**Kick-off: crane-hung vacuum plate lifter**

Crane dealers keep asking us for a lifter that they can hang on a hoist in one customer's plate store. The customers are small sheet-metal shops where two people now feed plate to the cutting table with clamps. One operator should pick a flat plate from a stack, guide it and lay it down, always horizontal. We expect to build 60 a year at a middle price.

**Load**
- Rated load is 300 kg, on plates from 1.6 × 0.5 m to 3 × 1.5 m. The operator sets it to the plate by hand, without tools.
- A 300 kg plate hangs within 2° of level.
- The operator may lean on the handle with 200 N.

**Safety**
- When the low-vacuum warning starts, the grip still holds at least twice the rated load.
- After a power cut the load stays held, with that same margin, for at least 5 minutes. The warning works without mains and is heard in a hall at 85 dB(A).
- Letting go of a plate takes two deliberate actions.

**Site**
- Headroom is short: the hook's seat may be at most 650 mm above the plate.
- At any setting it fits a parking bay 2 m wide and 800 mm deep.
- The hoists are rated at 500 kg. The lifter may weigh 90 kg at most, to leave them a reserve.
- The hook has a 16 mm round section and a bowl 32 mm across.
- The only supply is 230 V single-phase through a 16 A IEC 60309 connector. There is no compressed air.
- The hoist's push-button pendant, 65 mm wide and 55 mm deep, needs a place at the operator's hand.
- Halls are dusty, and plates may be wet or oily.

**Our shop**
We are a steel fabricator. Plate comes in our stock gauges, up to 12.7 mm. At this volume, special tooling must be justified piece by piece.

The designer's answer:

**1. What the loads come to**

- 300 kg is 2,943 N. Shared evenly by three pads, that is 981 N each. A stiff plate may not share evenly, so I size the outer pads for half each (1,471 N) and the middle pad for all of it.
- The operator's 200 N may act at the end of one grip.
- Two cases of my own: a snagged hose pulls with 100 N, and whatever hangs on a bracket sees five times its weight in knocks.

**2. Three pads in line, the outer two sliding**

Four pads on cross arms would support a wide plate better. But a 3 × 1.5 m plate of 300 kg is 8.5 mm thick, and its long edges droop only about 1 mm beyond 250 mm wide lips. Cross arms would add mass for little gain. Two pads would put 1,471 N on each as the normal case.

The outer pads slide on one beam. Over the lips the row measures 1,385 mm at the inner stops, which suits the 1.6 m plate, and 1,814 mm at the outer stops, which fits the bay.

**3. Pad area bought as time**

Twice the load at the 70 kPa warning needs 5,886 N / 70 kPa = 0.084 m². The plates are 450 × 200 (two) and 310 × 320 mm, together 0.279 m². They hold 19.5 kN at 70 kPa, 6.6 times the rating. With the load shared evenly the outer pads are the weakest, at 6.4 times their share, and keep the twofold margin down to 22 kPa. With 0.12 m² it would be gone at 49 kPa, much sooner. A stiff plate may hang on the middle pad alone. At 200 mm wide and with a 60 kPa warning, that pad would hold only 1.3 times the load, so it is 320 mm wide and the warning comes at 70 kPa: 0.31 × 0.32 × 70,000 / 2,943 = 2.4 times. The price is about 4 kg and 60 mm of bay depth. At 60 kPa it would be 2.0 times, which a switch that opens late would spoil.

Each pad is a sandwich. A moulded NBR lip has its flange squeezed between a 7.94 mm top plate and a 4.76 mm clamp plate. Beads 0.8 mm high seal the rim and the through holes. Blind rim screws open no leak; the middle pad's longer ends take one more each. A rubber mat keeps the load off the steel. A sponge cushion below the carrier and four rubber buffers above it let each pad rock 3°. A hanger nut would have only its nylon ring to keep it on, so each stud runs on above its nut and takes a split pin there.

**4. A hollow beam**

The beam is 50 × 50 × 5 mm S355 tube, 1,500 mm long, about 10 kg. A solid bar would weigh 29 kg and take the lifter to 100 kg, over the limit.

The worst section is at the outer saddle bolt, 180 mm from the middle, where both walls are drilled. With a pad at its outer stop, (1,471 + 113 N) × 0.477 m = 756 N·m. Over a net modulus of about 7.8 cm³ that is 97 MPa, against a yield of 355. Sleeves inside the tube take the bolts' clamping force.

Each slider is a welded cage with 51.5 mm windows, locked by an M10 hand knob. Cap screws in the beam stop it at both ends.

**5. The eye stands over the pads**

Pump, box and handle sit in front, so the empty lifter's centre of mass lies some 41 mm ahead of the beam by estimate. An eye above that point would level the empty lifter but tilt a full plate: 300 × 41 / (81 × 393 + 300 × 572) = 3.5°. With the eye over the beam the full plate tilts about 1°. The price is an empty lifter that hangs about 6° nose down, which the operator levels with some 70 N.

The lifting plate is 12.7 mm S355. Even if only the 69 mm strip below the eye carried the bending, 1,870 N × 213 mm / 10,080 mm³ = 40 MPa. Two guides beside the eye keep a slack hook upright.

**6. Vacuum in reserve**

The beam could serve as the tank, but it holds only 2.4 l. Opening it at 85 kPa to about 2 l of air under the pads and in the hoses leaves 46 kPa, below the warning level. A separate tank of 9 l leaves 85 × 9 / 11 = 70 kPa. The pump then needs a few seconds to pass the warning level.

It sits between the uprights with the pump on its lid, so the hook's seat stays at 572 mm. The shell is 3.42 mm S235. A middle rib halves the floor's unsupported length, and a clamped-plate estimate gives 0.31 × 0.085 × 183² / 3.42² = 75 MPa.

The tank also traps water. Air leaves it high at the back, through a filter and a check valve, so a torn pump hose does not cost the reserve.

**7. Pump, valve and warning, bought except for the alarm board**

- A dry vane pump of 6 m³/h with a 250 W motor needs no oil level, which a tilting lifter would upset. It draws the tank to 70 kPa in about 9 s. I estimate 0.80 N·m at the shaft, against 0.85 rated.
- A three-way hand valve joins the pads to the tank or to the vent. A latch must be lifted before the lever turns, which makes two actions. Venting shuts the tank.
- A vacuum switch on the pads' side arms the alarm at 3 kPa and feeds the green lamp at 70 kPa. A steady tone from the moment of a power cut would leave only the gauge to show a falling vacuum, so the alarm board is to pulse the sounder on a power cut and sound it steadily below 70 kPa. Its circuit isn't in the model yet. A 12 V, 0.8 Ah battery drives the 0.4 W sounder: 33 mA, about 24 hours from full.

**8. A handle that sets to the operator**

Two S355 arms pivot on M10 bolts and lock with M8 bolts in curved slots, 15° each way. At the end of one grip, the 200 N puts up to 200 × 619 / 428 = 290 N on the nearer arm, or 93 N·m at its joint. To hold that by friction, the M8 bolt would need 93 / (0.15 × 0.024) = 26 kN, more than the 16 kN or so it is tightened to. Alone, that joint would slip. But the bar is welded to both arms and passes the rest to the far joint, so both must slip before the handle drops: 200 N × 0.32 m = 64 N·m, and about 15 more for the weight of handle and pendant, against 2 × 0.15 × 16 kN × 0.024 m = 115 N·m. Oil between the faces could still let it slip until the slots' ends catch it. The pendant's pocket stands on the bar.

**9. Making 60 a year**

- Frame, tank, sliders and brackets: laser-cut, folded where needed, welded and painted. Tenons locate the uprights on the lifting plate; jigs set the faces where tank and frame meet.
- Beam, sleeves and handlebar: sawn stock. Bosses and sockets: turned.
- Lips: transfer-moulded, 120 outer and 60 middle a year. These moulds are justified, because a lip joined from strip has a possible leak at every corner.
- Mats and cushions: cut from sheet.
- Paint stays off threads, earth seats, slider windows and the handle's clamping faces.

**10. Hoses and cables**

Pad hoses meet at tees below the tank. The outer two pass through grommets in welded eyes, clear of the tank's cut edge. The mains inlet is on the left guard, and the crane's lead is tied to an eye bolt on the lifting plate. No two plugs on the alarm board are alike.

**11. Order of assembly**

1. Weld and paint the frame, tank, sliders and handle; leak-test the tank.
2. Build the pads on the bench, hang them under their carriers and fit a split pin above each hanger nut.
3. Push the beam through the uprights and bolt it to the saddles.
4. Bolt on the middle pad, fit the inner stops, slide on the outer pads, then fit the outer stops and the clamp knobs.
5. Dress the tank with fittings, pump and wired box; lower it into its cradles and bolt it.
6. Add guards, handle, hoses, cables and cover.
7. Grease the beam; test the alarm, proof load and holding time.

For service, the filter bowl unscrews by hand behind the tank, and the box opens from the front.

**12. Check against the brief**

| Target | Verdict |
|---|---|
| 300 kg | to be tested by proof load; beam and lifting plate are calculated, at 97 and 40 MPa; saddles, hangers and welds must still be |
| Plates 1.6 × 0.5 to 3 × 1.5 m | met for span, 1,385 to 1,814 mm; large thin sheets to be tested |
| Set by hand, no tools | met; sliding force to be tested |
| Level within 2° | to be tested; about 1° with the plate centred, and each 12 mm off centre adds 1°, so a centring aid must be added; an eye 81 × 41 / 381 = 9 mm further forward would remove the first 1° |
| 200 N on the handle | to be tested, also with oil on the joints; by the sum in section 8 the two lock bolts hold 115 N·m against about 79, but only 77 at an oily friction of 0.10, so the joints need toothed faces or a pin |
| Twice the load at the warning | met; 6.4 times at the outer pads with the load shared evenly, and 0.31 × 0.32 × 70,000 / 2,943 = 2.4 times if a stiff plate hangs on the middle pad alone |
| Held 5 minutes | to be tested; from the warning at 70 kPa it allows a leak of 48 × 11 / 101 / 5 = 1.0 l/min of free air with the load shared evenly; on the middle pad alone, 11 × 11 / 101 / 5 = 0.2 l/min |
| Warning without mains | not shown until the alarm board's circuit is drawn and tested; a full battery runs the sounder for 0.8 Ah / 33 mA = 24 hours |
| Heard at 85 dB(A) | to be tested; the sounder gives 102 dB(A) at 1 m but sits under the cover |
| Two actions to release | met; lift the latch, then turn the lever |
| Hook seat 650 mm | met, 572 mm |
| Bay 2 m × 800 mm | met in width, 1,814 mm; depth to be measured with the pendant in its pocket, by estimate about 780 mm as it hangs empty, nose down; above 800 mm the arms must be shortened |
| 90 kg | 81 kg by estimate; to be weighed |
| Hook, supply, pendant | met; the 16 mm hook passes the 42 × 58 mm eye, the 16 A inlet feeds a 1.9 A motor, and the pocket is 72 × 64 mm for a pendant of 65 × 55 |
| Dust, water and oil | to be tested; the tank traps water, a filter guards the pump, and lips and mats are NBR |
| Middle price | not costed; parts and hours must be priced |

Open before release:
- All pads share one circuit, so a leak at one lowers all three, and a torn pad hose can drop the plate. A valve that shuts on the rush of air would also shut at a normal grip, so the manual must have hoses and lips checked before each shift and keep everyone from under the plate. That doesn't remove the hazard: a separate circuit and reserve for the middle pad and for the outer pair must be worked out.
- A 25 kg sheet hangs about 4° nose down, not horizontal. Mass must move rearward, or the buyer must say what tilt a light sheet may have.
- The motor's torque margin is thin, and rests on an estimate. The pump maker's figures must confirm it, or a larger motor is needed.
- The sliders drag if the beam runs dry. If a hand can't move them then, they need plastic slide pads.

design.py (build123d, millimetres) builds the pieces and their assembly, and ends with product, the parts list, where each made piece names the folder of its shop programs. Its other words: bodies: what moves as one, the first standing still; joins: how the copies of a body hold; joints: a tree, each at 0 in the pose drawn; stops: copies that meet at the end of a range; followers: pushed along until they touch; springs: their two ends; cables: drawn only; order: each copy with the way it comes from, and how far; show: about six seconds of the product at work; stands: false if it is held, hung or bolted down; mounted: what a wall, door or bench holds; carries: the load of its use; yearly: how many are made in a year; spec: the ratings, loads, sizes and flows of such a product; drives: what moves each axis; tools: tool points with their payload. Part 1 of 3:

FILE: design.py
"""Crane-hung vacuum plate lifter: three pads in line, 300 kg."""
from math import cos, radians, sin, sqrt, tan

from build123d import *


# Plate gauges
T1, T2, T3, T4, T5, T6, T8, T13 = 1.21, 1.52, 3.04, 3.42, 4.76, 6.35, 7.94, 12.7
SIDES = (1, -1)  # right, left
SLOT_PLAY = 0.2

# Threads and fasteners
G38, G14, PIPE_PITCH, PIPE_L = 16.66, 13.16, 1.337, 9  # ISO 228 G3/8 and G1/4
PITCH = {3: 0.5, 4: 0.7, 5: 0.8, 6: 1, 8: 1.25, 10: 1.5, 12: 1.75, G38: PIPE_PITCH, G14: PIPE_PITCH}
CLEAR = {3: 3.4, 4: 4.5, 5: 5.5, 6: 6.6, 8: 9, 10: 10.3, 12: 13}
FLATS = {3: 5.5, 4: 7, 6: 10, 8: 13, 10: 16, 12: 18}
BOLT_HEAD = {6: 4, 8: 5.3, 10: 6.4, 12: 7.5}
NUT = {3: 2.4, 4: 3.2, 6: 5.2, 8: 6.8, 10: 8.4, 12: 10.8}
LOCK_NUT = {6: 7, 8: 9.2, 10: 11.4, 12: 14.4}
PAN_HEAD = {3: (5.6, 2.4), 4: (8, 3.1)}
WASHER = {6: (6.4, 12), 8: (8.4, 16), 10: (10.5, 20), 12: (13, 24)}
WASHER_T = {6: 1.6, 8: 1.6, 10: 2, 12: 2.5}
WIDE_WASHER_D, WIDE_WASHER_T = 24, 2  # ISO 7093 M8
WEDGE_WASHER_D, WEDGE_WASHER_BORE, WEDGE_WASHER_T = 16.6, 8.7, 2.5  # DIN 25201 M8

# Beam; it is kept greased where the sliders run
BEAM, BEAM_L, BEAM_R, BEAM_Z = 50, 1500, 7.5, 80
BEAM_WALL = 5
WINDOW, WINDOW_R = BEAM + 1.5, 4  # room for the tube's tolerance, the cut, the welds and the paint
OUTER_STOP_X, SPARE_HOLE_X, SPARE_HOLE, STOP_HEAD = 695, 318, 10, 10
INNER_STOP_X, INNER_STOP_HEAD = 405, 8.5  # on the rear face, keeps the lips 12 apart
SADDLE_BOLT_X, FORK_BOLT_X = (145, 180), 16
SADDLE_SLEEVE, SADDLE_SLEEVE_HOLE, SADDLE_SLEEVE_L = 18, 18.5, BEAM - BEAM_WALL
FORK_SLEEVE, FORK_SLEEVE_HOLE = 14, 14.5  # bears the full preload of its bolt
FORK_SLEEVE_L = WINDOW - 0.5  # the painted fork passes over its ends, and the bolts draw the plates in

# Pads
PAD_X, OUTER_L, MIDDLE_L, PAD_R = 495, 450, 310, 12
PAD_W = {OUTER_L: 200, MIDDLE_L: 320}  # a stiff plate may hang on the middle pad alone
LIP_FLARE, LIP_EDGE, LIP_LAND, LIP_ROOT, LIP_R = 25, 2, 3, 4, 4
MAT_Z, MAT_T, MAT_INSET, CHANNEL, CHANNEL_PITCH = 3, 2, 30, 5, 30
HEEL_Z, HEEL_PLAY = MAT_Z + 1, 0.5  # under the lip's root, round the clamp plate
FLANGE_GAP, CLAMP_INSET, CLAMP_CHAMFER = 3, 12, 1
BEAD_H, BEAD_W, BEAD_INSET, BEAD_DISC = 0.8, 3, 14, 14  # squeezed by 21%
CLAMP_Z = MAT_Z + MAT_T
PLATE_Z = CLAMP_Z + T5 + FLANGE_GAP
PLATE_TOP = PLATE_Z + T8
STUD_INSET, STUD_Y = 51, 55
RIM_INSET, RIM_SCREWS = 24, {OUTER_L: 4, MIDDLE_L: 3}  # M4 screws along front and rear, just inside the bead; the middle pad has one more at each end
RIM_THREAD, RIM_CORE, RIM_DEPTH, COUNTERSINK = 5.3, 3.3, 6.4, 9  # blind and flat-bottomed, so that they open no leak
OUTER_PORT = (-130, 42)
MIDDLE_PORT = (25, 70)
AIR_BORE = 10
CARRIER_L, CARRIER_W, HANGER_X, HANGER_Y, HANGER_HOLE = 194, 100, 83, 38, 9.5
HANGER_L, SPLIT_PIN, SPLIT_PIN_L = 57, 2, 16  # a stud runs right through its nut's locking ring and takes a split pin above it
CUSHION_L, CUSHION_W, CUSHION_T, ROCK_GAP = 40, 90, 7, 5.1  # firm sponge, squeezed by 27%
BUFFER_D, BUFFER_T, BUFFER_FITTED, ROCK = 20, 20, 19.5, 3  # squeezed by 24% at the end of the rock
CARRIER_Z = PLATE_TOP + ROCK_GAP
CARRIER_TOP = CARRIER_Z + T6
SPLIT_PIN_Z = CARRIER_TOP + BUFFER_FITTED + WIDE_WASHER_T + LOCK_NUT[8] + SPLIT_PIN / 2 + 0.3

# Sliders, measured from the beam's axis
SLIDER_L, SLIDER_W, SLIDER_FRONT, SLIDER_BACK, SLIDER_INSET = 66, 82, 34, 42, 1.5
SLIDER_FOOT = CARRIER_TOP - BEAM_Z
KNOB, KNOB_R, KNOB_OUT, DOME_D, DOME_RIM, DOME_H, KNOB_THREAD, TIP_CHAMFER = 53, 8, 20, 22, 2, 8, 18, 1.2
FORK_W, FORK_TOP, FORK_OUT = 60, 20, WINDOW / 2 + T6
SLIDE_OUT = OUTER_STOP_X - STOP_HEAD / 2 - SLIDER_L / 2 - PAD_X
SLIDE_IN = INNER_STOP_X + INNER_STOP_HEAD / 2 + SLIDER_L / 2 - PAD_X

# Frame; outlines are (y, height above the beam's axis)
FRAME_IN = 209
FRAME_OUT = FRAME_IN + T8
UPRIGHT = [(-40, -45), (40, -45), (40, 40), (25, 70), (25, 415), (-50, 415), (-50, 330), (-25, 312), (-25, 70), (-40, 40)]
EAR = [(22, 32), (22, 68), (-152, 68), (-152, 166), (-192, 166), (-192, 32)]
GUARD = [(25, 242), (25, 435), (-58, 435), (-145, 392), (-145, 315), (-124, 222), (-98, 242)]
GUARD_VENTS = [[(-118, 256), (-84, 256), (-101, 306)], [(-72, 258), (-55, 308), (-89, 308)], [(-60, 256), (-26, 256), (-43, 306)]]
GUARD_BOLTS = [(-33, 382), (5, 345)]
GROMMET_HOLE = 25  # for the grommets round the hoses
SADDLE_L, SADDLE_W = 82, 40
HOOK_Z, EYE_W, EYE_H, CROWN = 572, 42, 58, 28
SWING = 20  # until the hook binds in the eye
YOKE_FOOT, TENON_Z, TENON_H = -127, -104, 24  # from the hook's seat
YOKE = [(FRAME_IN, YOKE_FOOT), (FRAME_IN, -81), (56, -42), (49, -6), (34, CROWN)]
LEAD_EYE_AT = (-100, -75)  # on the rear face, takes the pull of the supply lead
GUIDE_X, GUIDE_W, GUIDE_FOOT, GUIDE_TOP, GUIDE_R = 30, 58, -48, 57, 10

# Tank
TANK_L, TANK_W, TANK_H, TANK_Y, TANK_Z, TANK_BEND = 394, 190, 140, -35, 173, 5
TANK_TOP, TANK_FRONT, TANK_BACK = TANK_Z + TANK_H, TANK_Y - TANK_W / 2, TANK_Y + TANK_W / 2
END_INSET = 4
BOSS_Z, BOSS_D, BOSS_SPIGOT, BOSS_INSIDE, BOSS_THREAD, BOSS_DEPTH = (202, 280), 24, 16, 10, 15, 19
BOSS_PLAY = 0.2  # tank and frame are welded in jigs that set these faces; the bolts draw the uprights in
BOSS_FACE = FRAME_IN - BOSS_PLAY
BOSS_H = BOSS_FACE - TANK_L / 2 + END_INSET
CRADLE_W, CRADLE_FOOT, CRADLE_TOP, CRADLE_PLAY, LEAD_IN = 40, 24, 5, 0.5, 2  # from the axis of a boss
SOCKET = {G38: (27, 10, 22), G14: (22, 8, 18)}  # outside, height, spigot
SPIGOT_L, EDGE_BREAK = 3, 0.5
FRONT_PORTS = [(-129, 249), (130, 198)]  # test port and upper drain: x, z
DRAIN_AT = (130, -104)  # in the floor, at the edge that hangs lowest: x, y
INLET_AT = (158, -45)  # in the lid: x, y
SUCTION_AT = (-40, 285)  # high in the rear wall, beyond the rib from the inlet: x, z
SOUNDER_AT, SOUNDER_D, SOUNDER_L = (142, 39, 372), 93, 63  # the middle of its back
SOUNDER_SCREWS, SOUNDER_TAB_W, SOUNDER_GLAND = [(-25, 0), (25, 0)], 70, (-56, 0, 11)
MANIFOLD_Y, MANIFOLD_Z, TEE_ARM, TEE_DIP = -145, 153, 23, 20
TEE_X = T5 / 2 + TEE_ARM
NIPPLE_NECK = 42  # between the threads of the long nipple
CLIP_X, CLIP_H, CLIP_BORE = 97, 6, 5.4  # the vacuum switch's cable runs under and behind the tank
HOSE, PUMP_HOSE, TAIL_L, ELBOW_L, SHORT_RISE = 19, 13, 34, 46, 18
HOSE_EYE_X, HOSE_EYE_Y, HOSE_EYE_Z, HOSE_EYE_R, HOSE_EYE_FOOT = 185, -138, 160, 17, 45  # under the tank's front corners

# Pump
RAIL_X, RAIL_W, RAIL_L, FOOT_Y, FOOT_T = (-115, 10), 25, 170, 70, 6
MOUNT_D, MOUNT_H, SHAFT_HEIGHT = 20, 15, 63  # IEC 63 frame
PUMP_X, PUMP_Y, PUMP_Z = -20, -72, TANK_TOP + T8 + MOUNT_H + SHAFT_HEIGHT
MOTOR_L, MOTOR_D, FIN_D, STATOR_D, CORE_D, SHAFT_D, SHIELD = 130, 102, 120, 90, 50, 15, 15
BEARING_D, BEARING_RACE, BEARING_W, COWL_L = 35, 21.4, 11, 38  # 6202
CYLINDER_L, CYLINDER_D, CYLINDER_BORE, DRUM_D, ECCENTRIC = 60, 92, 60.6, 56, 2.2
VANES, VANE_T, VANE_H, END_PLAY, END_T, HOOD_L, INLET_X, INLET_Z, OUTLET_Z = 4, 4, 18, 0.1, 10, 36, 50, 62, -37
MOTOR_GLAND = (-26, -74, 18)

# Handle, measured from its pivot
PIVOT_Y, PIVOT_Z, HEAD_R, LOCK_R, HANDLE_SWING = -175, 246, 35, 24, 15
BAR_Y, BAR_Z, BAR_D, BAR_WALL, BAR_L = -320, -15, 25, 2, 802
ARM_W, ARM_EYE = 36, 40
GRIP_D, GRIP_L, GRIP_FLANGE, GRIP_END = 35, 120, 46, 4
HOLDER_X, HOLDER_W, HOLDER_FRONT, HOLDER_BACK, HOLDER_TOP, HOLDER_LEAN = -35, 78, -43, 37, 110, 11
HOLDER_BEND, HOLDER_FOOT, HOLDER_SILL, FLOOR_BACK, NECK_W, CORD_SLOT = 3, 4, 24, 16, 18, (17, -6, 10, 24)
FRONT_RAKE, FRONT_LIP, FRONT_SILL = 6, 19, 15
FRONT_FOOT = HOLDER_FRONT + T3 + (HOLDER_TOP - BAR_D / 2) * tan(radians(FRONT_RAKE))
FLOOR_FRONT = FRONT_FOOT + 0.5
VALVE_X, VALVE_Y, VALVE_Z, VALVE_LEAN, VALVE_ARM, VALVE_DROP, LONG_RISE = -196, -259, 48, 7, 31, 32, 31
TAB_W, BALL_D, STEM_D, GAUGE_PORT, VALVE_FLATS = 34, 20, 9, 24, 24
KEY_W, KEY_L = 6.5, 24
BANJO_H = LONG_RISE + 16  # the head of its bolt stands clear below the arm
LEVER_W, LEVER_T, LEVER_ROOT, RISER_L, RISER_ANGLE, LEVER_L, LATCH_LIFT = 20, 3, (22, 31.5), 35, 65, 130, 8
GAUGE_D, GAUGE_STEM, GAUGE_KNEE, GAUGE_ARM, GAUGE_DIP, GAUGE_TILT, DIAL_Z = 63, 46, 25, 22, 17, 45, 10

# Control box; its inside is measured from the middle of its back: across, up, forward
BOX_W, BOX_H, BOX_D, BOX_X, BOX_Y, BOX_Z, BOX_R, LID_D = 176, 130, 75, 10, -198, 420, 6, 22
BOX_WALL, POST_X, POST_Y, FIX_X, FIX_Y = 3, 80, 57, 45, 54
BRACKET_W, BRACKET_FOOT, BRACKET_H, BRACKET_BEND = 25, 110, 171, 5
LAMP_AT, LAMP_L, LAMP_HOLE = (17, -43), 32, 22.3  # IEC 60947-5-1 panel hole
RATING_AT, RATING_W, RATING_H, RATING_HOLES = (43, 22), 86, 54, (68, 42)
CHASSIS_W, CHASSIS_H, CHASSIS_TOP = 142, 122, BOX_WALL + T2
GLAND_D, GLAND_L, REAR_GLAND_X, GLAND_PITCH, MAINS_GLAND = 12, 22, -16, 22, (-58, 42)
DIN_X, DIN_L, DIN_W, DIN_H, DIN_STUDS = -50, 42, 35, 7.5, 26  # EN 60715 rail
SUPPLY_X, FUSE_X, NEUTRAL_X, EARTH_X, TERMINAL_H, SUPPLY_STEP = -61, -47, -39, -32.5, 32, 24
EARTH_STUD, BOND_Z, LUG_L = (-22, -50), 458, 14
BOARD_X, BOARD_W, BOARD_H, BOARD_T, BOARD_HOLES, STANDOFF_H = 19, 44, 92, 1.6, (35, 83), 8
# No two plugs are alike, so that each lead fits its own socket only: JST series, poles, place
BOARD_PLUGS = {"J1": ("XH", 2, (-14, -28)), "J2": ("VH", 2, (14, 30)), "J3": ("XH", 4, (-14, -14)), "J4": ("PH", 2, (14, -17)), "J5": ("XH", 3, (-14, 30))}
PLUG_PITCH, PLUG_H = {"PH": 2, "XH": 2.5, "VH": 3.96}, {"PH": 8, "XH": 9.8, "VH": 16.5}
LARGE_PIN_HOLE = 1.7  # for the square posts of JST VH
PLUG_SOCKET = {"PH": (3.9, 4.5, 6), "XH": (4.9, 5.8, 7), "VH": (3.9, 8.5, 10.9)}  # length beyond the end poles, width, height
BATTERY_X, BATTERY_W, BATTERY_L, BATTERY_H, STRAP_W, STRAP_HOLE, STRAP_BEND, STRAP_LUG = 57.5, 25, 96, 62, 14, 56, 1.2, 16
STRAP_L, STRAP_SPAN, STRAP_H, FOAM_L, FOAM_T = BATTERY_L + 1, BATTERY_W + 1, BATTERY_H + 2, 60, 3
SWITCH_Y, SWITCH_Z, SWITCH_W, SWITCH_L, SWITCH_H, SWITCH_DROP = -68, 397, 50, 94, 64, 79
SWITCH_SCREWS, SWITCH_GLAND = [(-34, 18), (4, 18), (25, -68)], (-43, -66, -11)
MAINS_ROOT, MAINS_ANGLE, MAINS_NECK = (30, -55.5, -22), 25, 43  # the inlet points away from the guard
SHROUD_D, SHROUD_BORE, SHROUD_L, PIN_CIRCLE, EARTH_PIN, LIVE_PIN = 43.5, 37.9, 37, 17.5, 7, 5  # IEC 60309-2, 16 A, 2P+E, 6 h

# Cover
COVER_W, COVER_NECK, COVER_T, COVER_Z, COVER_CREST, COVER_SLOPE, COVER_RUN = 436, 404, 2, 515, -60, 8, 214
COVER_ROLL, CREST_ROLL, FLAP_ROLL, FLAP_ANGLE, FLAP_START = 30, 100, 40, 36, 4
FLAP_X = {1: BOX_X + BOX_W / 2 - 8, -1: BOX_X - BOX_W / 2 + 6}
COVER_FOOT, STRIP_Z, STRIP_W, STRIP_PITCH = 462, 472, 18, 116

# The crane's hook and chain
HOOK_D, HOOK_R, SWIVEL_Z, CHAIN_D, CHAIN_PITCH, CHAIN_W, LINKS = 16, 24, 78, 7, 21, 24, 9

ON_FACE = (Align.CENTER, Align.CENTER, Align.MIN)
CUT = Mode.SUBTRACT


# Features that many pieces share

def barrel(d, start, end, plane=Plane.XY, at=((0, 0),), mode=Mode.ADD):
    """Cylinders along a plane's normal."""
    with Locations(*[plane.location * Pos(u, v, start) for u, v in at]):
        Cylinder(d / 2, end - start, align=ON_FACE, mode=mode)


def bore(d, start, end, plane=Plane.XY, at=((0, 0),)):
    barrel(d, start, end, plane, at, CUT)


def hexagon(flats, start, end, plane=Plane.XY, turn=0, mode=Mode.ADD):
    with BuildSketch(plane.offset(start)) as section:
        RegularPolygon(flats / 2, 6, major_radius=False, rotation=turn)
    extrude(section.sketch, amount=end - start, mode=mode)


def block(w, h, start, end, at=(0, 0), r=0, plane=Plane.XY, mode=Mode.ADD):
    """A rectangle, with round corners if r is given, along a plane's normal."""
    with BuildSketch(plane.offset(start)) as section:
        with Locations(at):
            RectangleRounded(w, h, r) if r else Rectangle(w, h)
    extrude(section.sketch, amount=end - start, mode=mode)


def outline(points, radii):
    """A polygon with one radius for all corners, or one for each."""
    radii = radii if isinstance(radii, list) else [radii] * len(points)
    area = sum(a[0] * b[1] - b[0] * a[1] for a, b in zip(points, points[1:] + points[:1]))
    with BuildSketch() as shape:
        Polygon(*(points if area > 0 else points[::-1]), align=None)
        for point, r in zip(points, radii):
            if r:
                fillet(shape.vertices().sort_by_distance((*point, 0))[0], r)
    return shape.sketch


def corners(x, y):
    return [(i * x, j * y) for i in SIDES for j in SIDES]


def shifted(points, x, y=0):
    return [(u + x, v + y) for u, v in points]


def pad_studs(length):
    return corners(length / 2 - STUD_INSET, STUD_Y)


def rim_screws(length):
    end, count = length / 2 - RIM_INSET, RIM_SCREWS[length]
    rows = [(end * (2 * k / (count - 1) - 1), s * (PAD_W[length] / 2 - RIM_INSET)) for k in range(count) for s in SIDES]
    return rows + ([(s * end, 0) for s in SIDES] if length == MIDDLE_L else [])


HANGERS = corners(HANGER_X, HANGER_Y)
SADDLE_BOLTS = [(s * x, 0) for s in SIDES for x in SADDLE_BOLT_X]
FORK_BOLTS = [(s * FORK_BOLT_X, 0) for s in SIDES]
STRIP_SCREWS = [((k - 1.5) * STRIP_PITCH, 0) for k in range(4)]
PUMP_FEET = [(x, PUMP_Y + s * FOOT_Y) for x in RAIL_X for s in SIDES]
BOX_POSTS, BOX_SCREWS = corners(POST_X, POST_Y), corners(FIX_X, FIX_Y)
REAR_GLANDS = [(REAR_GLAND_X, k * GLAND_PITCH) for k in (1, -1, 0, 2)]
BRACKET_HOLES = [(0, z - TANK_TOP) for z in (BOX_Z + FIX_Y, BOX_Z - FIX_Y, BOND_Z)]
RATING_SCREWS = corners(RATING_HOLES[0] / 2, RATING_HOLES[1] / 2)
BOARD_SCREWS = corners(BOARD_HOLES[0] / 2, BOARD_HOLES[1] / 2)
RAIL_STUDS = [(DIN_X + s * DIN_STUDS / 2, 0) for s in SIDES]
STRAP_STUDS = [(BATTERY_X, s * STRAP_HOLE) for s in SIDES]
CHASSIS_STUDS = [*RAIL_STUDS, *STRAP_STUDS, EARTH_STUD]


# Frame

def make_lifting_plate():
    with BuildPart() as p:
        with BuildSketch():
            add(outline(YOKE + [(-x, z) for x, z in YOKE[::-1]], [0, 0, 18, 60, 2, 2, 60, 18, 0, 0]))
            with Locations((0, TENON_Z)):
                Rectangle(2 * FRAME_OUT - 1, TENON_H)
            with Locations((0, -EYE_H / 2)):
                SlotOverall(EYE_H, EYE_W, rotation=90, mode=CUT)
        extrude(amount=T13)
        bore(CLEAR[5], 0, T13, at=shifted(STRIP_SCREWS, 0, STRIP_Z - HOOK_Z))
        bore(8, 0, T13, at=[LEAD_EYE_AT])
    return p.part


def make_hook_guide():
    """Straddles the lifting plate and keeps a slack hook upright."""
    with BuildPart() as p:
        with BuildSketch():
            half = [(GUIDE_W / 2, GUIDE_FOOT), (GUIDE_W / 2, 0), (GUIDE_R, GUIDE_TOP)]
            add(outline(half + [(-y, z) for y, z in half[::-1]], [5, 60, GUIDE_R, GUIDE_R, 60, 5]))
            with Locations((0, (GUIDE_FOOT + CROWN) / 2)):
                Rectangle(T13 + SLOT_PLAY, CROWN - GUIDE_FOOT, mode=CUT)
        extrude(amount=T5)
    return p.part


def make_upright():
    with BuildPart() as p:
        extrude(outline(UPRIGHT, [25, 25, 30, 30, 6, 10, 10, 10, 30, 30]), amount=T8)
        block(WINDOW, WINDOW, 0, T8, r=WINDOW_R, mode=CUT)
        block(T13 + SLOT_PLAY, TENON_H + SLOT_PLAY, 0, T8, (0, HOOK_Z + TENON_Z - BEAM_Z), mode=CUT)
        bore(CLEAR[8], 0, T8, at=[(0, z - BEAM_Z) for z in BOSS_Z])
        bore(8, 0, T8, at=GUARD_BOLTS)
    return p.part


def make_tank_cradle():
    """A boss of the tank is lowered into it and lies in line with its bolt hole"""
    half, notch = CRADLE_W / 2, (BOSS_D + CRADLE_PLAY) / 2
    with BuildPart() as p:
        with BuildSketch():
            add(outline([(-half, -CRADLE_FOOT), (half, -CRADLE_FOOT), (half, CRADLE_TOP), (-half, CRADLE_TOP)], [5, 5, 1, 1]))
            with Locations((0, CRADLE_PLAY / 2 + notch)):
                SlotOverall(4 * notch, 2 * notch, rotation=90, mode=CUT)
            with Locations((0, CRADLE_TOP)):
                Trapezoid(2 * (notch + LEAD_IN), LEAD_IN, 45, rotation=180, align=(Align.CENTER, Align.MIN), mode=CUT)
        extrude(amount=T8)
    return p.part


def make_saddle():
    with BuildPart() as p:
        extrude(outline([(0, -SADDLE_W / 2), (0, SADDLE_W / 2), (-SADDLE_L, SADDLE_W / 2), (-SADDLE_L, -SADDLE_W / 2)], [0, 0, 8, 8]), amount=T8)
        bore(CLEAR[12], 0, T8, at=[(x - FRAME_IN, 0) for x in SADDLE_BOLT_X])
    return p.part


def make_ear():
    """Carries the handle."""
    pivot = (PIVOT_Y, PIVOT_Z - BEAM_Z)
    with BuildPart() as p:
        with BuildSketch():
            add(outline(EAR, [5, 5, 15, 0, 0, 30]))
            with Locations(pivot):
                Circle(HEAD_R)
            with BuildLine(mode=Mode.PRIVATE):
                way = CenterArc(pivot, LOCK_R, 90.5 - HANDLE_SWING, 2 * HANDLE_SWING - 1)
            SlotArc(way, 8.4, mode=CUT)
        extrude(amount=T6)
        bore(CLEAR[10], 0, T6, at=[pivot])
    return p.part


def make_side_guard():
    """One blank serves both sides: the hose passes the right one, the switch hangs on the left."""
    with BuildPart() as p:
        with BuildSketch():
            add(outline(GUARD, [6, 45, 40, 25, 60, 5, 20]))
            for vent in GUARD_VENTS:
                add(outline(vent, 2), mode=CUT)
        extrude(amount=T3)
        bore(CLEAR[8], 0, T3, at=GUARD_BOLTS)
        bore(GROMMET_HOLE, 0, T3, at=[(PUMP_Y, PUMP_Z + INLET_Z - BEAM_Z)])
        bore(CLEAR[4], 0, T3, at=shifted(SWITCH_SCREWS, SWITCH_Y, SWITCH_Z - BEAM_Z))
    return p.part


def make_beam():
    with BuildPart() as p:
        with BuildSketch(Plane.YZ):
            RectangleRounded(BEAM, BEAM, BEAM_R)
            RectangleRounded(BEAM - 2 * BEAM_WALL, BEAM - 2 * BEAM_WALL, BEAM_R - BEAM_WALL, mode=CUT)
        extrude(amount=BEAM_L / 2, both=True)
        bore(CLEAR[12], -BEAM, BEAM, at=SADDLE_BOLTS)
        bore(SADDLE_SLEEVE_HOLE, 0, BEAM, at=SADDLE_BOLTS)
        bore(FORK_SLEEVE_HOLE, -BEAM, BEAM, Plane.XZ, FORK_BOLTS)
        bore(SPARE_HOLE, 0, BEAM, Plane.XZ, [(s * SPARE_HOLE_X, 0) for s in SIDES])
        bore(CLEAR[6], -BEAM, BEAM, Plane.XZ, [(s * OUTER_STOP_X, 0) for s in SIDES])
        bore(5, -BEAM, 0, Plane.XZ, [(s * INNER_STOP_X, 0) for s in SIDES])
    return p.part


def tube(outside, inside, length):
    with BuildPart() as p:
        barrel(outside, 0, length)
        bore(inside, 0, length)
    return p.part


def make_saddle_sleeve():
    """Stands on the beam's lower wall, so that the bolt cannot crush the tube"""
    return tube(SADDLE_SLEEVE, CLEAR[12], SADDLE_SLEEVE_L)


def make_fork_sleeve():
    """Is clamped between the fork plates and pins them to the beam"""
    return tube(FORK_SLEEVE, CLEAR[8], FORK_SLEEVE_L)


# Pads

def pad_plate(length, port):
    with BuildPart() as p:
        block(length, PAD_W[length], 0, T8, r=PAD_R)
        bore(CLEAR[6], 0, T8, at=pad_studs(length))
        bore(8, 0, T8, at=HANGERS)
        bore(SOCKET[G38][2] + SLOT_PLAY, 0, T8, at=[port])
        bore(4, 0, RIM_THREAD, at=rim_screws(length))
        bore(RIM_CORE, 0, RIM_DEPTH, at=rim_screws(length))
    return p.part


def clamp_plate(length, ports):
    """Squeezes the lip's flange against the pad plate"""
    with BuildPart() as p:
        block(length - 2 * CLAMP_INSET, PAD_W[length] - 2 * CLAMP_INSET, 0, T5, r=PAD_R)
        chamfer(p.edges().group_by(Axis.Z)[-1], CLAMP_CHAMFER)
        bore(6, 0, T5, at=pad_studs(length))
        bore(AIR_BORE, 0, T5, at=[*ports, (0, 0)])
        bore(CLEAR[4], 0, T5, at=rim_screws(length))
        with Locations(*rim_screws(length)):
            Cone(COUNTERSINK / 2, 1, COUNTERSINK / 2 - 1, align=ON_FACE, mode=CUT)
    return p.part


def lip_hollow(length):
    """The room under the flared lip and the pocket for the clamp plate; the solid heel between them props the lip on the load"""
    with BuildPart() as p:
        with BuildSketch():
            RectangleRounded(length + 2 * (LIP_FLARE - LIP_LAND), PAD_W[length] + 2 * (LIP_FLARE - LIP_LAND), LIP_R)
        with BuildSketch(Plane.XY.offset(HEEL_Z)):
            RectangleRounded(length - 2 * LIP_ROOT, PAD_W[length] - 2 * LIP_ROOT, PAD_R)
        loft(ruled=True)
        inset = CLAMP_INSET - HEEL_PLAY
        block(length - 2 * inset, PAD_W[length] - 2 * inset, HEEL_Z, PLATE_Z - FLANGE_GAP, r=PAD_R + HEEL_PLAY)
    return p.part


def seal_openings(length, ports):
    """The window, screw holes and air holes in a lip seal's flange."""
    with BuildSketch() as openings:
        RectangleRounded(2 * (HANGER_X - CLAMP_INSET), 2 * HANGER_Y, PAD_R)
        with Locations(*pad_studs(length), *rim_screws(length)):
            Circle(3)
        with Locations(*ports):
            Circle(AIR_BORE / 2 + 1)
    return openings.sketch


def lip_seal(length, ports):
    with BuildPart() as p:
        with BuildSketch(Plane.XY.offset(LIP_EDGE)):
            RectangleRounded(length + 2 * LIP_FLARE, PAD_W[length] + 2 * LIP_FLARE, LIP_R)
        with BuildSketch(Plane.XY.offset(PLATE_Z)):
            RectangleRounded(length, PAD_W[length], PAD_R)
        loft(ruled=True)
        block(length + 2 * LIP_FLARE, PAD_W[length] + 2 * LIP_FLARE, 0, LIP_EDGE, r=LIP_R)
        add(lip_hollow(length), mode=CUT)
        # A bead seals the plate's rim and a disc each through hole; the vacuum presses them harder
        with BuildSketch(Plane.XY.offset(PLATE_Z)):
            for inset, mode in ((BEAD_INSET, Mode.ADD), (BEAD_INSET + BEAD_W, CUT)):
                RectangleRounded(length - 2 * inset, PAD_W[length] - 2 * inset, PAD_R + CLAMP_INSET - inset, mode=mode)
            with Locations(*pad_studs(length), *HANGERS):
                Circle(BEAD_DISC / 2)
        extrude(amount=BEAD_H)
        extrude(seal_openings(length, ports), amount=PLATE_Z + BEAD_H, mode=CUT)
    return p.part


def face_mat(length, port):
    """Keeps the load off the steel; its channels lead the air to the port."""
    mat_l, mat_w = length - 2 * MAT_INSET, PAD_W[length] - 2 * MAT_INSET
    rows = mat_w // CHANNEL_PITCH - 1
    with BuildPart() as p:
        with BuildSketch():
            RectangleRounded(mat_l, mat_w, PAD_R)
            with GridLocations(0, CHANNEL_PITCH, 1, rows):
                SlotOverall(mat_l - 2 * CHANNEL_PITCH, CHANNEL, mode=CUT)
            with Locations((port[0], -(rows // 2) * CHANNEL_PITCH)):
                Rectangle(CHANNEL, mat_w, align=(Align.CENTER, Align.MIN), mode=CUT)
        extrude(amount=MAT_T)
        bore(AIR_BORE + 4, 0, MAT_T, at=[port, (0, 0)])
    return p.part


OUTER_PORTS = [(s * OUTER_PORT[0], OUTER_PORT[1]) for s in SIDES]


def make_outer_pad_plate():
    return pad_plate(OUTER_L, OUTER_PORT)


def make_left_pad_plate():
    with BuildPart() as p:
        add(mirror(make_outer_pad_plate(), Plane.YZ, mode=Mode.PRIVATE))
    return p.part


def make_middle_pad_plate():
    return pad_plate(MIDDLE_L, MIDDLE_PORT)


def make_outer_clamp_plate():
    return clamp_plate(OUTER_L, OUTER_PORTS)


def make_middle_clamp_plate():
    return clamp_plate(MIDDLE_L, [MIDDLE_PORT])


def make_outer_lip_seal():
    return lip_seal(OUTER_L, OUTER_PORTS)


def make_middle_lip_seal():
    return lip_seal(MIDDLE_L, [MIDDLE_PORT])


def make_outer_face_mat():
    return face_mat(OUTER_L, OUTER_PORT)


def make_middle_face_mat():
    return face_mat(MIDDLE_L, MIDDLE_PORT)


def make_cushion():
    with BuildPart() as p:
        block(CUSHION_L, CUSHION_W, 0, CUSHION_T, r=5)
    return p.part


def make_buffer():
    with BuildPart() as p:
        barrel(BUFFER_D, 0, BUFFER_T)
        bore(WASHER[8][0], 0, BUFFER_T)
    return p.part


def make_carrier():
    with BuildPart() as p:
        block(CARRIER_L, CARRIER_W, 0, T6, r=10)
        bore(HANGER_HOLE, 0, T6, at=HANGERS)
    return p.part


def make_slider_cheek():
    """Hangs on the beam's top; the clamp screw draws the window's rear edge against the beam."""
    half, play = SLIDER_W / 2, (WINDOW - BEAM) / 2
    with BuildPart() as p:
        extrude(outline([(-half, SLIDER_FOOT), (half, SLIDER_FOOT), (half, SLIDER_BACK), (-half, SLIDER_FRONT)], [0, 0, 5, 5]), amount=T6)
        block(WINDOW, WINDOW, 0, T6, (-play, -play), WINDOW_R, mode=CUT)
    return p.part


def make_slider_front():
    with BuildPart() as p:
        block(SLIDER_L - 2 * T6, SLIDER_FRONT - SLIDER_INSET - SLIDER_FOOT, 0, T13, (0, (SLIDER_FRONT - SLIDER_INSET + SLIDER_FOOT) / 2))
        bore(10, 0, T13)
    return p.part


def make_slider_back():
    """Rises over the beam as a loop with two openings."""
    with BuildPart() as p:
        block(SLIDER_L - 2 * T6, SLIDER_BACK - SLIDER_FOOT, 0, T5, (0, (SLIDER_BACK + SLIDER_FOOT) / 2))
        for s in SIDES:
            block(18, 20, 0, T5, (s * 12.5, SLIDER_BACK - 19), 3, mode=CUT)
    return p.part


def make_knob():
    with BuildPart() as p:
        block(KNOB, KNOB, 0, T6, r=KNOB_R)
        bore(10 + SLOT_PLAY, 0, T6)
    return p.part


DOME_SEAT = KNOB_OUT + T6
DOME_R = ((DOME_D / 2) ** 2 + (DOME_H - DOME_RIM) ** 2) / (2 * (DOME_H - DOME_RIM))


def make_clamp_screw():
    rim, top = (DOME_D / 2, DOME_SEAT + DOME_RIM), (0, DOME_SEAT + DOME_H)
    with BuildPart() as p:
        with BuildSketch(Plane.XZ):
            with BuildLine():
                Polyline(top, (0, 0), (5 - TIP_CHAMFER, 0), (5, TIP_CHAMFER), (5, DOME_SEAT), (DOME_D / 2, DOME_SEAT), rim)
                RadiusArc(rim, top, -DOME_R)
            make_face()
        revolve(axis=Axis.Z)
    return p.part


def make_fork_plate():
    half = FORK_W / 2
    with BuildPart() as p:
        extrude(outline([(-half, SLIDER_FOOT), (half, SLIDER_FOOT), (half, FORK_TOP), (-half, FORK_TOP)], [0, 0, 8, 8]), amount=T6)
        bore(CLEAR[8], 0, T6, at=FORK_BOLTS)
    return p.part


# Tank

def tank_section(inset):
    """The tank's cross-section under its lid, so far inside the skin."""
    half, r = TANK_W / 2 - inset, TANK_BEND + T4 - inset
    return outline([(-half, inset), (half, inset), (half, TANK_H - T5), (-half, TANK_H - T5)], [r, r, 0, 0])


def make_tank_shell():
    with BuildPart() as p:
        with BuildSketch(Plane.YZ):
            add(tank_section(0))
            add(tank_section(T4), mode=CUT)
        extrude(amount=TANK_L / 2, both=True)
        bore(SOCKET[G14][2] + SLOT_PLAY, 0, TANK_W, Plane.XZ, shifted(FRONT_PORTS, 0, -TANK_Z))
        bore(SOCKET[G38][2] + SLOT_PLAY, -TANK_W, 0, Plane.XZ, shifted([SUCTION_AT], 0, -TANK_Z))
        bore(SOCKET[G14][2] + SLOT_PLAY, 0, T4, at=shifted([DRAIN_AT], 0, -TANK_Y))
    return p.part


def make_tank_end():
    with BuildPart() as p:
        extrude(tank_section(T4), amount=T5)
        bore(BOSS_SPIGOT + SLOT_PLAY, 0, T5, at=[(-TANK_Y, z - TANK_Z) for z in BOSS_Z])
    return p.part


def make_tank_rib():
    """Props the walls against the air's pressure; the notch lets water reach the drain"""
    with BuildPart() as p:
        extrude(tank_section(T4), amount=T5)
        block(TANK_W - 60, TANK_H - 64, 0, T5, (0, TANK_H / 2), 20, mode=CUT)
        bore(16, 0, T5, at=[(DRAIN_AT[1] - TANK_Y, T4)])
    return p.part


def make_tank_lid():
    with BuildPart() as p:
        block(TANK_L, TANK_W, 0, T5, r=2)
        bore(SOCKET[G38][2] + SLOT_PLAY, 0, T5, at=shifted([INLET_AT], 0, -TANK_Y))
    return p.part


def make_tank_boss():
    """Tapped blind, so that the tank's bolts open no leak."""
    with BuildPart() as p:
        barrel(BOSS_D, 0, BOSS_H)
        barrel(BOSS_SPIGOT, -BOSS_INSIDE, 0)
        rims = p.edges().filter_by(GeomType.CIRCLE).sort_by(Axis.Z)
        chamfer([rims[0], rims[-1]], EDGE_BREAK)
        bore(8, BOSS_H - BOSS_THREAD, BOSS_H)
        bore(6.8, BOSS_H - BOSS_DEPTH, BOSS_H)
    return p.part


def pipe_socket(thread):
    d, h, spigot = SOCKET[thread]
    with BuildPart() as p:
        barrel(d, 0, h)
        barrel(spigot, -SPIGOT_L, 0)
        rims = p.edges().filter_by(GeomType.CIRCLE).sort_by(Axis.Z)
        chamfer([rims[0], rims[-1]], EDGE_BREAK)
        bore(thread, -SPIGOT_L, h)
    return p.part


def make_large_socket():
    return pipe_socket(G38)


def make_small_socket():
    return pipe_socket(G14)


def make_pump_rail():
    with BuildPart() as p:
        block(RAIL_W, RAIL_L, 0, T8, r=5)
        bore(6, 0, T8, at=[(0, s * FOOT_Y) for s in SIDES])
    return p.part


def make_box_bracket():
    section = [(0, 0), (BRACKET_FOOT, 0), (BRACKET_FOOT, T5), (T5, T5), (T5, BRACKET_H), (0, BRACKET_H)]
    with BuildPart() as p:
        with BuildSketch(Plane.YZ):
            add(outline(section, [BRACKET_BEND + T5, 0, 0, BRACKET_BEND, 0, 0]))
        extrude(amount=BRACKET_W / 2, both=True)
        bore(4, -T5, 0, Plane.XZ, BRACKET_HOLES)
    return p.part


def make_sounder_tab():
    """Stands on the tank's lid"""
    half, foot = SOUNDER_TAB_W / 2, TANK_TOP - SOUNDER_AT[2]
    with BuildPart() as p:
        extrude(outline([(-half, foot), (half, foot), (half, 12), (-half, 12)], [0, 0, 8, 8]), amount=T3)
        bore(CLEAR[4], 0, T3, at=SOUNDER_SCREWS)
    return p.part


def make_manifold_tab():
    top = TANK_Z - MANIFOLD_Z
    with BuildPart() as p:
        extrude(outline([(-14, -14), (25, -14), (75, top), (26, top), (18, 14), (-14, 14)], [12, 20, 0, 0, 0, 12]), amount=T5)
        bore(17, 0, T5)
    return p.part


def make_hose_eye():
    """Holds an outer pad's hose clear of the tank's edge and of the ear"""
    top = TANK_Z - HOSE_EYE_Z
    with BuildPart() as p:
        with BuildSketch():
            Circle(HOSE_EYE_R)
            add(outline([(0, -HOSE_EYE_R), (HOSE_EYE_R, -HOSE_EYE_R), (HOSE_EYE_FOOT, top), (0, top)], [0, 20, 0, 0]))
        extrude(amount=T3)
        bore(GROMMET_HOLE, 0, T3)
    return p.part


# Handle

def make_arm():
    with BuildPart() as p:
        with BuildSketch():
            SlotCenterPoint((BAR_Y / 2, BAR_Z / 2), (0, 0), ARM_W)
            Circle(HEAD_R)
            with Locations((BAR_Y, BAR_Z)):
                Circle(ARM_EYE / 2)
            with Locations(Pos(VALVE_Y, VALVE_Z) * Rot(0, 0, -VALVE_LEAN) * Pos(0, -VALVE_DROP - T5)):
                Trapezoid(TAB_W + 50, 20, 45, align=(Align.CENTER, Align.MAX))  # seat of the valve's tab
        extrude(amount=T6)
        bore(CLEAR[10], 0, T6)
        bore(8.3, 0, T6, at=[(0, LOCK_R)])
        bore(BAR_D + SLOT_PLAY, 0, T6, at=[(BAR_Y, BAR_Z)])
    return p.part


def make_handlebar():
    with BuildPart() as p:
        barrel(BAR_D, -BAR_L / 2, BAR_L / 2, Plane.YZ)
        bore(BAR_D - 2 * BAR_WALL, -BAR_L / 2, BAR_L / 2, Plane.YZ)
    return p.part


def holder_side():
    """A side wall of the pendant holder, up to its bend, with the notch that sits on the bar."""
    bend = HOLDER_BACK - T3 - HOLDER_BEND
    points = [(FRONT_FOOT, BAR_D / 2), (-FLOOR_BACK - 2, HOLDER_FOOT), (FLOOR_BACK + 2, HOLDER_FOOT),
              (bend, HOLDER_SILL), (bend, HOLDER_TOP), (HOLDER_FRONT + T3, HOLDER_TOP)]
    with BuildSketch() as side:
        add(outline(points, 0))
        Circle(BAR_D / 2 + SLOT_PLAY / 2, mode=CUT)
    return side.sketch


def holder_floor():
    """The holder's floor, up to the bend in its neck."""
    bend, (x, y, w, length) = HOLDER_BACK - T3 - HOLDER_BEND, CORD_SLOT
    with BuildSketch() as floor:
        with Locations((0, (FLOOR_FRONT + FLOOR_BACK) / 2)):
            RectangleRounded(HOLDER_W - 2 * T3 - 1, FLOOR_BACK - FLOOR_FRONT, 2)
        with Locations((0, bend / 2)):
            Rectangle(NECK_W, bend)
        with Locations((x, y)):
            SlotOverall(length, w, rotation=90, mode=CUT)
    return floor.sketch


def make_pendant_holder():
    """A folded pocket for the hoist's push-button pendant."""
    half, r, big, back = HOLDER_W / 2, HOLDER_BEND, HOLDER_BEND + T3, HOLDER_BACK
    with BuildPart() as p:
        block(HOLDER_W - 2 * big, T3, HOLDER_SILL, HOLDER_TOP, (0, back - T3 / 2))
        block(NECK_W, T3, BAR_D / 2 + big, HOLDER_SILL, (0, back - T3 / 2))
        for s in SIDES:
            with BuildSketch(Plane.XY.offset(HOLDER_SILL)):
                with Locations((s * (half - big), back - big)):
                    Circle(big)
                    Circle(r, mode=CUT)
                    Rectangle(big, big, align=(Align.MIN if s > 0 else Align.MAX, Align.MIN), mode=Mode.INTERSECT)
            extrude(amount=HOLDER_TOP - HOLDER_SILL)
        with BuildSketch(Plane.YZ.offset(-half), Plane.YZ.offset(half - T3)):
            add(holder_side())
        extrude(amount=T3)
        with BuildSketch(Plane.YZ):
            with Locations((back - big, BAR_D / 2 + big)):
                Circle(big)
                Circle(r, mode=CUT)
                Rectangle(big, big, align=(Align.MIN, Align.MAX), mode=Mode.INTERSECT)
        extrude(amount=NECK_W / 2, both=True)
        with BuildSketch(Plane.XY.offset(BAR_D / 2)):
            add(holder_floor())
        extrude(amount=T3)
    return p.part


def make_holder_front():
    """Two lips on a sill: they keep the pendant in and leave its buttons free."""
    half, top = HOLDER_W / 2, (HOLDER_TOP - BAR_D / 2) / cos(radians(FRONT_RAKE))
    right = [(half, 0), (half, top), (half - FRONT_LIP, top), (half - FRONT_LIP, FRONT_SILL)]
    with BuildPart() as p:
        extrude(outline(right + [(-x, z) for x, z in right[::-1]], [0, 0, 4, 4, 4, 4, 0, 0]), amount=T3)
    return p.part


def make_valve_tab():
    left, half = -FRAME_OUT - VALVE_X, TAB_W / 2
    with BuildPart() as p:
        extrude(outline([(left, -half), (half, -half), (half, half), (left, half)], [1, 12, 12, 1]), amount=T5)
        bore(17, 0, T5)
    return p.part


def make_valve_key():
    """Lies against a flat of the valve, so that the lever cannot unscrew it"""
    with BuildPart() as p:
        block(KEY_W, KEY_L, 0, T5, r=1)
    return p.part


# Cover

def flap_corners(side):
    """On the cover's slope: where a corner's fold meets the side edge and the front edge, and the corner."""
    edge = side * COVER_W / 2
    return Vector(edge, -FLAP_START), Vector(FLAP_X[side], -COVER_RUN), Vector(edge, -COVER_RUN)


def cover_slope():
    """The front of the cover: flat over the control box, with both corners hanging down."""
    with BuildPart() as p:
        right, left = flap_corners(1), flap_corners(-1)
        flat = [(COVER_W / 2, 0), (-COVER_W / 2, 0), *[(v.X, v.Y) for v in (left[0], left[1], right[1], right[0])]]
        extrude(outline(flat, 0), amount=COVER_T)
        for side, (a, b, tip) in zip(SIDES, (right, left)):
            fold = Axis(a - Vector(0, 0, FLAP_ROLL), (a - b) * side)
            across = tip - a - fold.direction * (tip - a).dot(fold.direction)
            share = radians(FLAP_ANGLE) * (FLAP_ROLL + COVER_T / 2) / across.length
            up, sections = Vector(0, 0, COVER_T), []
            for step in range(7):
                c, d = (v + (tip - across - v) * share * step / 6 for v in (a, b))
                sections.append(Face(Wire.make_polygon([c, d, d + up, c + up])).rotate(fold, FLAP_ANGLE * step / 6))
            loft(sections)
            add(Solid.extrude(Face(Wire.make_polygon([c, d, tip - across * share])), up).rotate(fold, FLAP_ANGLE))
    return p.part


def make_cover():
    back, top = -T13 / 2, COVER_Z + COVER_T
    roll_y, roll_z = back - COVER_T - COVER_ROLL, COVER_Z - COVER_ROLL
    crest = Pos(0, COVER_CREST, COVER_Z - CREST_ROLL)
    with BuildPart() as p:
        with BuildSketch(Plane.YZ):
            with Locations((roll_y, roll_z)):
                Circle(COVER_ROLL + COVER_T)
                Circle(COVER_ROLL, mode=CUT)
                Rectangle(2 * COVER_ROLL, 2 * COVER_ROLL, align=Align.MIN, mode=Mode.INTERSECT)
        extrude(amount=COVER_NECK / 2, both=True)
        block(COVER_NECK, COVER_T, COVER_FOOT, roll_z, (0, back - COVER_T / 2))
        block(COVER_W, roll_y - COVER_CREST, COVER_Z, top, (0, (roll_y + COVER_CREST) / 2))
        revolve(p.faces().sort_by(Axis.Y)[0], Axis(crest.position, (1, 0, 0)), COVER_SLOPE)
        with Locations(crest * Rot(COVER_SLOPE, 0, 0) * Pos(0, 0, CREST_ROLL)):
            add(cover_slope())
        bore(CLEAR[5], 0, T13, Plane.XZ, shifted(STRIP_SCREWS, 0, STRIP_Z))
    return p.part


def make_cover_strip():
    with BuildPart() as p:
        block(COVER_NECK - 10, STRIP_W, 0, T6, r=3)
        bore(5, 0, T6, at=STRIP_SCREWS)
    return p.part


# Control box

def make_chassis():
    """Carries rail, board and battery inside the box"""
    with BuildPart() as p:
        block(CHASSIS_W, CHASSIS_H, 0, T2, r=4)
        block(GLAND_PITCH, len(REAR_GLANDS) * GLAND_PITCH, 0, T2, (REAR_GLAND_X, GLAND_PITCH / 2), 10, mode=CUT)
        bore(CLEAR[4], 0, T2, at=BOX_SCREWS)
        bore(4, 0, T2, at=CHASSIS_STUDS)
        bore(4.2, 0, T2, at=shifted(BOARD_SCREWS, BOARD_X))
    return p.part


def make_battery_strap():
    inner, end, r, big = STRAP_L / 2, CHASSIS_H / 2, STRAP_BEND, STRAP_BEND + T1
    half = [(inner, STRAP_H), (inner, 0), (end, 0), (end, T1), (inner + T1, T1), (inner + T1, STRAP_H + T1)]
    radii, side, low = [r, big, 0, 0, r, big], STRAP_SPAN / 2, STRAP_H - STRAP_LUG
    lug = [(side, STRAP_H), (side, low), (side + T1, low), (side + T1, STRAP_H + T1)]
    with BuildPart() as p:
        with BuildSketch(Plane.YZ):
            add(outline(half + [(-y, z) for y, z in half[::-1]], radii + radii[::-1]))
        extrude(amount=STRAP_W / 2, both=True)
        with BuildSketch(Plane.XZ):
            add(outline(lug + [(-x, z) for x, z in lug[::-1]], [r, 0, 0, big, big, 0, 0, r]))
        extrude(amount=STRAP_W / 2, both=True)
        bore(CLEAR[4], 0, T1, at=[(0, s * STRAP_HOLE) for s in SIDES])
    return p.part


def make_battery_pad():
    with BuildPart() as p:
        block(STRAP_W, FOAM_L, 0, FOAM_T, r=2)
    return p.part


def make_alarm_board():
    series, _, (x, y) = BOARD_PLUGS["J2"]
    with BuildPart() as p:
        block(BOARD_W, BOARD_H, 0, BOARD_T)
        bore(3.2, 0, BOARD_T, at=BOARD_SCREWS)
        bore(LARGE_PIN_HOLE, 0, BOARD_T, at=[(x + s * PLUG_PITCH[series] / 2, y) for s in SIDES])
    return p.part


def make_rating_plate():
    with BuildPart() as p:
        block(RATING_W, RATING_H, 0, T2, r=3)
        bore(CLEAR[3], 0, T2, at=RATING_SCREWS)
    return p.part


def make_enclosure():
    depth = BOX_D - LID_D
    with BuildPart() as p:
        block(BOX_W, BOX_H, 0, depth, r=BOX_R)
        block(BOX_W - 2 * BOX_WALL, BOX_H - 2 * BOX_WALL, BOX_WALL, depth, r=BOX_R - BOX_WALL, mode=CUT)
        for post in BOX_POSTS:
            block(12, 12, BOX_WALL, depth, post, 4)
        bore(4, depth - 12, depth, at=BOX_POSTS)
        bore(CLEAR[4], 0, BOX_WALL, at=BOX_SCREWS)
        bore(GLAND_D + SLOT_PLAY, 0, BOX_WALL, at=REAR_GLANDS)
        bore(GLAND_D + SLOT_PLAY, BOX_H / 2 - BOX_WALL, BOX_H, Plane.XZ, [MAINS_GLAND])
    return p.part


def make_enclosure_lid():
    with BuildPart() as p:
        block(BOX_W, BOX_H, -LID_D, 0, r=BOX_R)
        fillet(p.edges().group_by(Axis.Z)[-1], 2)
        chamfer(p.edges().group_by(Axis.Z)[0], 0.8)
        block(BOX_W - 2 * BOX_WALL, BOX_H - 2 * BOX_WALL, -LID_D, -BOX_WALL, r=BOX_R - BOX_WALL, mode=CUT)
        for post in BOX_POSTS:
            block(12, 12, -LID_D, -BOX_WALL, post, 4)
        bore(CLEAR[4], -LID_D, 0, at=BOX_POSTS)
        bore(8.5, -6, 0, at=BOX_POSTS)
        bore(LAMP_HOLE, -BOX_WALL, 0, at=[LAMP_AT])
        bore(CLEAR[3], -BOX_WALL, 0, at=shifted(RATING_SCREWS, *RATING_AT))
    return p.part


def make_lamp():
    with BuildPart() as p:
        barrel(29, 0, 4)
        barrel(24, 4, 10)
        fillet(p.edges().group_by(Axis.Z)[-1], 4)
        barrel(22, -16, 0)
        barrel(18, -LAMP_L, -16)
    return p.part


def make_lamp_nut():
    with BuildPart() as p:
        barrel(28, 0, 6)
        bore(22, 0, 6)
    return p.part


def make_gland():
    with BuildPart() as p:
        barrel(16.7, 5.5, GLAND_L)
        fillet(p.edges().group_by(Axis.Z)[-1], 3)
        barrel(GLAND_D, -8, 5.5)
        hexagon(15, 0, 3.5)
        bore(6.5, -8, GLAND_L)
    return p.part


def make_gland_nut():
    with BuildPart() as p:
        hexagon(15, 0, 4)
        bore(GLAND_D, 0, 4)
    return p.part

def make_din_rail():
    half = [(13.5, 0), (13.5, DIN_H - 1), (DIN_W / 2, DIN_H - 1), (DIN_W / 2, DIN_H), (12.5, DIN_H), (12.5, 1)]
    with BuildPart() as p:
        with BuildSketch(Plane.YZ):
            add(outline(half + [(-y, z) for y, z in half[::-1]], 0))
        extrude(amount=DIN_L / 2, both=True)
        bore(CLEAR[4], 0, 1, at=shifted(RAIL_STUDS, -DIN_X))
    return p.part


def rail_device(width, shoulder):
    """A housing that snaps on the rail; shoulder is one half of its side view."""
    edge = DIN_W / 2
    half = [(edge, 0), (edge, -1), (edge - 0.5, -1), (edge + 0.5, -3.5), (shoulder[0][0], -3.5), *shoulder]
    with BuildPart() as p:
        with BuildSketch(Plane.YZ):
            add(outline(half + [(-y, z) for y, z in half[::-1]], 0))
        extrude(amount=width / 2, both=True)
    return p.part


def make_power_supply():
    return rail_device(17.5, [(45, SUPPLY_STEP), (22.5, SUPPLY_STEP), (22.5, 51)])


def make_fuse_terminal():
    return rail_device(8.2, [(36, TERMINAL_H), (14, TERMINAL_H), (12, TERMINAL_H + 10)])


def make_terminal():
    return rail_device(6.2, [(36, TERMINAL_H), (6, TERMINAL_H), (5, TERMINAL_H - 3)])


def make_battery():
    with BuildPart() as p:
        block(BATTERY_L, BATTERY_H, -BATTERY_W / 2, BATTERY_W / 2, (0, BATTERY_H / 2), 2, Plane.YZ)
    return p.part


def make_board_plug(reference):
    series, poles, _ = BOARD_PLUGS[reference]
    ends, width, height = PLUG_SOCKET[series]
    length = (poles - 1) * PLUG_PITCH[series] + ends
    with BuildPart() as p:
        block(length, width, 0, height)
        block(length - 1.6, width - 1.8, height, PLUG_H[series])
    return p.part


def make_ring_lug():
    with BuildPart() as p:
        barrel(8, 0, 0.8)
        block(4, 8, 0, 0.8, (0, 6))
        block(4, 6, 0, 4, (0, 11))
        bore(4.3, 0, 0.8)
    return p.part


def make_main_switch():
    """Its back lies on z = 0; the gland points to -x, and the mains inlet to +x and away from the back."""
    inlet = Plane(Pos(MAINS_ROOT) * Rot(0, MAINS_ANGLE, 0) * Plane.YZ.location).offset(MAINS_NECK)
    earth, *poles = [tuple(Vector(-PIN_CIRCLE / 2, 0).rotate(Axis.Z, a))[:2] for a in (0, 120, -120)]
    with BuildPart() as p:
        block(SWITCH_L, SWITCH_H, -SWITCH_W, 0, r=5)
        chamfer(p.edges().group_by(Axis.Z)[0], 2)
        block(70, SWITCH_DROP, -44, 0, (8, -SWITCH_DROP / 2), 6)
        barrel(SHROUD_D, -MAINS_NECK, SHROUD_L, inlet)
        barrel(50, -3, 0, inlet)  # stops the coupler
        block(7, 5, 0, SHROUD_L, (-SHROUD_D / 2, 0), 2, inlet)  # key
        block(12, 12, -10, -3, (SHROUD_D / 2 + 2, 0), 2, inlet)  # the coupler's lid hooks behind it
        bore(SHROUD_BORE, 0, SHROUD_L, inlet)
        barrel(EARTH_PIN, 0, SHROUD_L - 1, inlet, [earth])
        barrel(LIVE_PIN, 0, SHROUD_L - 1, inlet, poles)
        barrel(16.7, SWITCH_GLAND[0], 0, Plane.YZ, [SWITCH_GLAND[1:]])
        bore(4, -10, 0, at=SWITCH_SCREWS)
        bore(6.1, -SWITCH_L / 2, -SWITCH_L / 2 + 10, Plane.YZ, [(0, -SWITCH_W / 2 - 3)])
    return p.part


def make_switch_knob():
    with BuildPart() as p:
        barrel(6, -9, 0)
        barrel(20, 0, 3)
        block(26, 7, 3, 12, r=3)
    return p.part


def make_sounder():
    """Its back lies on z = 0; the sound leaves by the ring in its face."""
    with BuildPart() as p:
        barrel(SOUNDER_D, 0, 22)
        barrel(SOUNDER_D - 3, 22, SOUNDER_L)
        fillet(p.edges().group_by(Axis.Z)[-1], 8)
        bore(66, SOUNDER_L - 20, SOUNDER_L)
        barrel(46, SOUNDER_L - 20, SOUNDER_L - 2)
        barrel(15, SOUNDER_GLAND[0], 0, Plane.YZ, [SOUNDER_GLAND[1:]])
        bore(4, 0, 10, at=SOUNDER_SCREWS)
    return p.part


def make_cable_clip():
    with BuildPart() as p:
        block(20, 20, 0, 2, r=2)
        block(10, 8, 2, CLIP_H + 4)
        bore(CLIP_BORE, -4, 4, Plane.XZ, [(0, CLIP_H)])
    return p.part


# Pump: its axis is x, with the motor's drive end at x = 0

def pump_foot(x):
    block(RAIL_W, 2 * FOOT_Y + MOUNT_D, -SHAFT_HEIGHT, FOOT_T - SHAFT_HEIGHT, (x - PUMP_X, 0), 6)
    block(RAIL_W, 50, FOOT_T - SHAFT_HEIGHT, -36, (x - PUMP_X, 0))
    bore(CLEAR[6], -SHAFT_HEIGHT, FOOT_T - SHAFT_HEIGHT, at=[(x - PUMP_X, s * FOOT_Y) for s in SIDES])


def make_motor_frame():
    with BuildPart() as p:
        with BuildSketch(Plane.YZ.offset(SHIELD - MOTOR_L)):
            Circle(MOTOR_D / 2)
            with PolarLocations(FIN_D / 2 - 6, 24, 7.5):
                Rectangle(12, 3)
        extrude(amount=MOTOR_L - SHIELD - 8)
        barrel(MOTOR_D, -MOTOR_L, 0, Plane.YZ)
        pump_foot(RAIL_X[0])
        block(66, 62, 40, 88, (-73, 0), 6, Plane.XZ)  # terminal box with the run capacitor
        barrel(16, -40, MOTOR_GLAND[0], Plane.YZ, [MOTOR_GLAND[1:]])
        bore(STATOR_D, SHIELD - MOTOR_L, -SHIELD, Plane.YZ)
        bore(BEARING_D, SHIELD - MOTOR_L - BEARING_W, BEARING_W - SHIELD, Plane.YZ)
        bore(28, SHIELD - MOTOR_L - BEARING_W - 1, BEARING_W - SHIELD + 1, Plane.YZ)
        bore(SHAFT_D + 0.4, -MOTOR_L, 0, Plane.YZ)
    return p.part


def make_motor_stator():
    with BuildPart() as p:
        barrel(STATOR_D, -95, -35, Plane.YZ)
        barrel(STATOR_D - 8, -111, -19, Plane.YZ)
        bore(CORE_D + 0.6, -111, -19, Plane.YZ)
    return p.part


def make_pump_rotor():
    with BuildPart() as p:
        with BuildSketch(Plane.YZ.offset(END_PLAY)):
            Circle(DRUM_D / 2)
            with PolarLocations(DRUM_D / 2, VANES):
                Rectangle(2 * VANE_H + 0.4, VANE_T + END_PLAY, mode=CUT)
        extrude(amount=CYLINDER_L - 2 * END_PLAY)
        barrel(SHAFT_D, -MOTOR_L - 26, 1, Plane.YZ)
        barrel(SHAFT_D + 4, SHIELD - MOTOR_L, -SHIELD, Plane.YZ)
        barrel(CORE_D, -95, -35, Plane.YZ)
    return p.part


def make_vane():
    """Its rounded tip lies at the origin and points to +y."""
    with BuildPart() as p:
        with BuildSketch(Plane.YZ.offset(END_PLAY)):
            add(outline([(0, -VANE_T / 2), (0, VANE_T / 2), (-VANE_H, VANE_T / 2), (-VANE_H, -VANE_T / 2)], [1.9, 1.9, 0, 0]))
        extrude(amount=CYLINDER_L - 2 * END_PLAY)
    return p.part
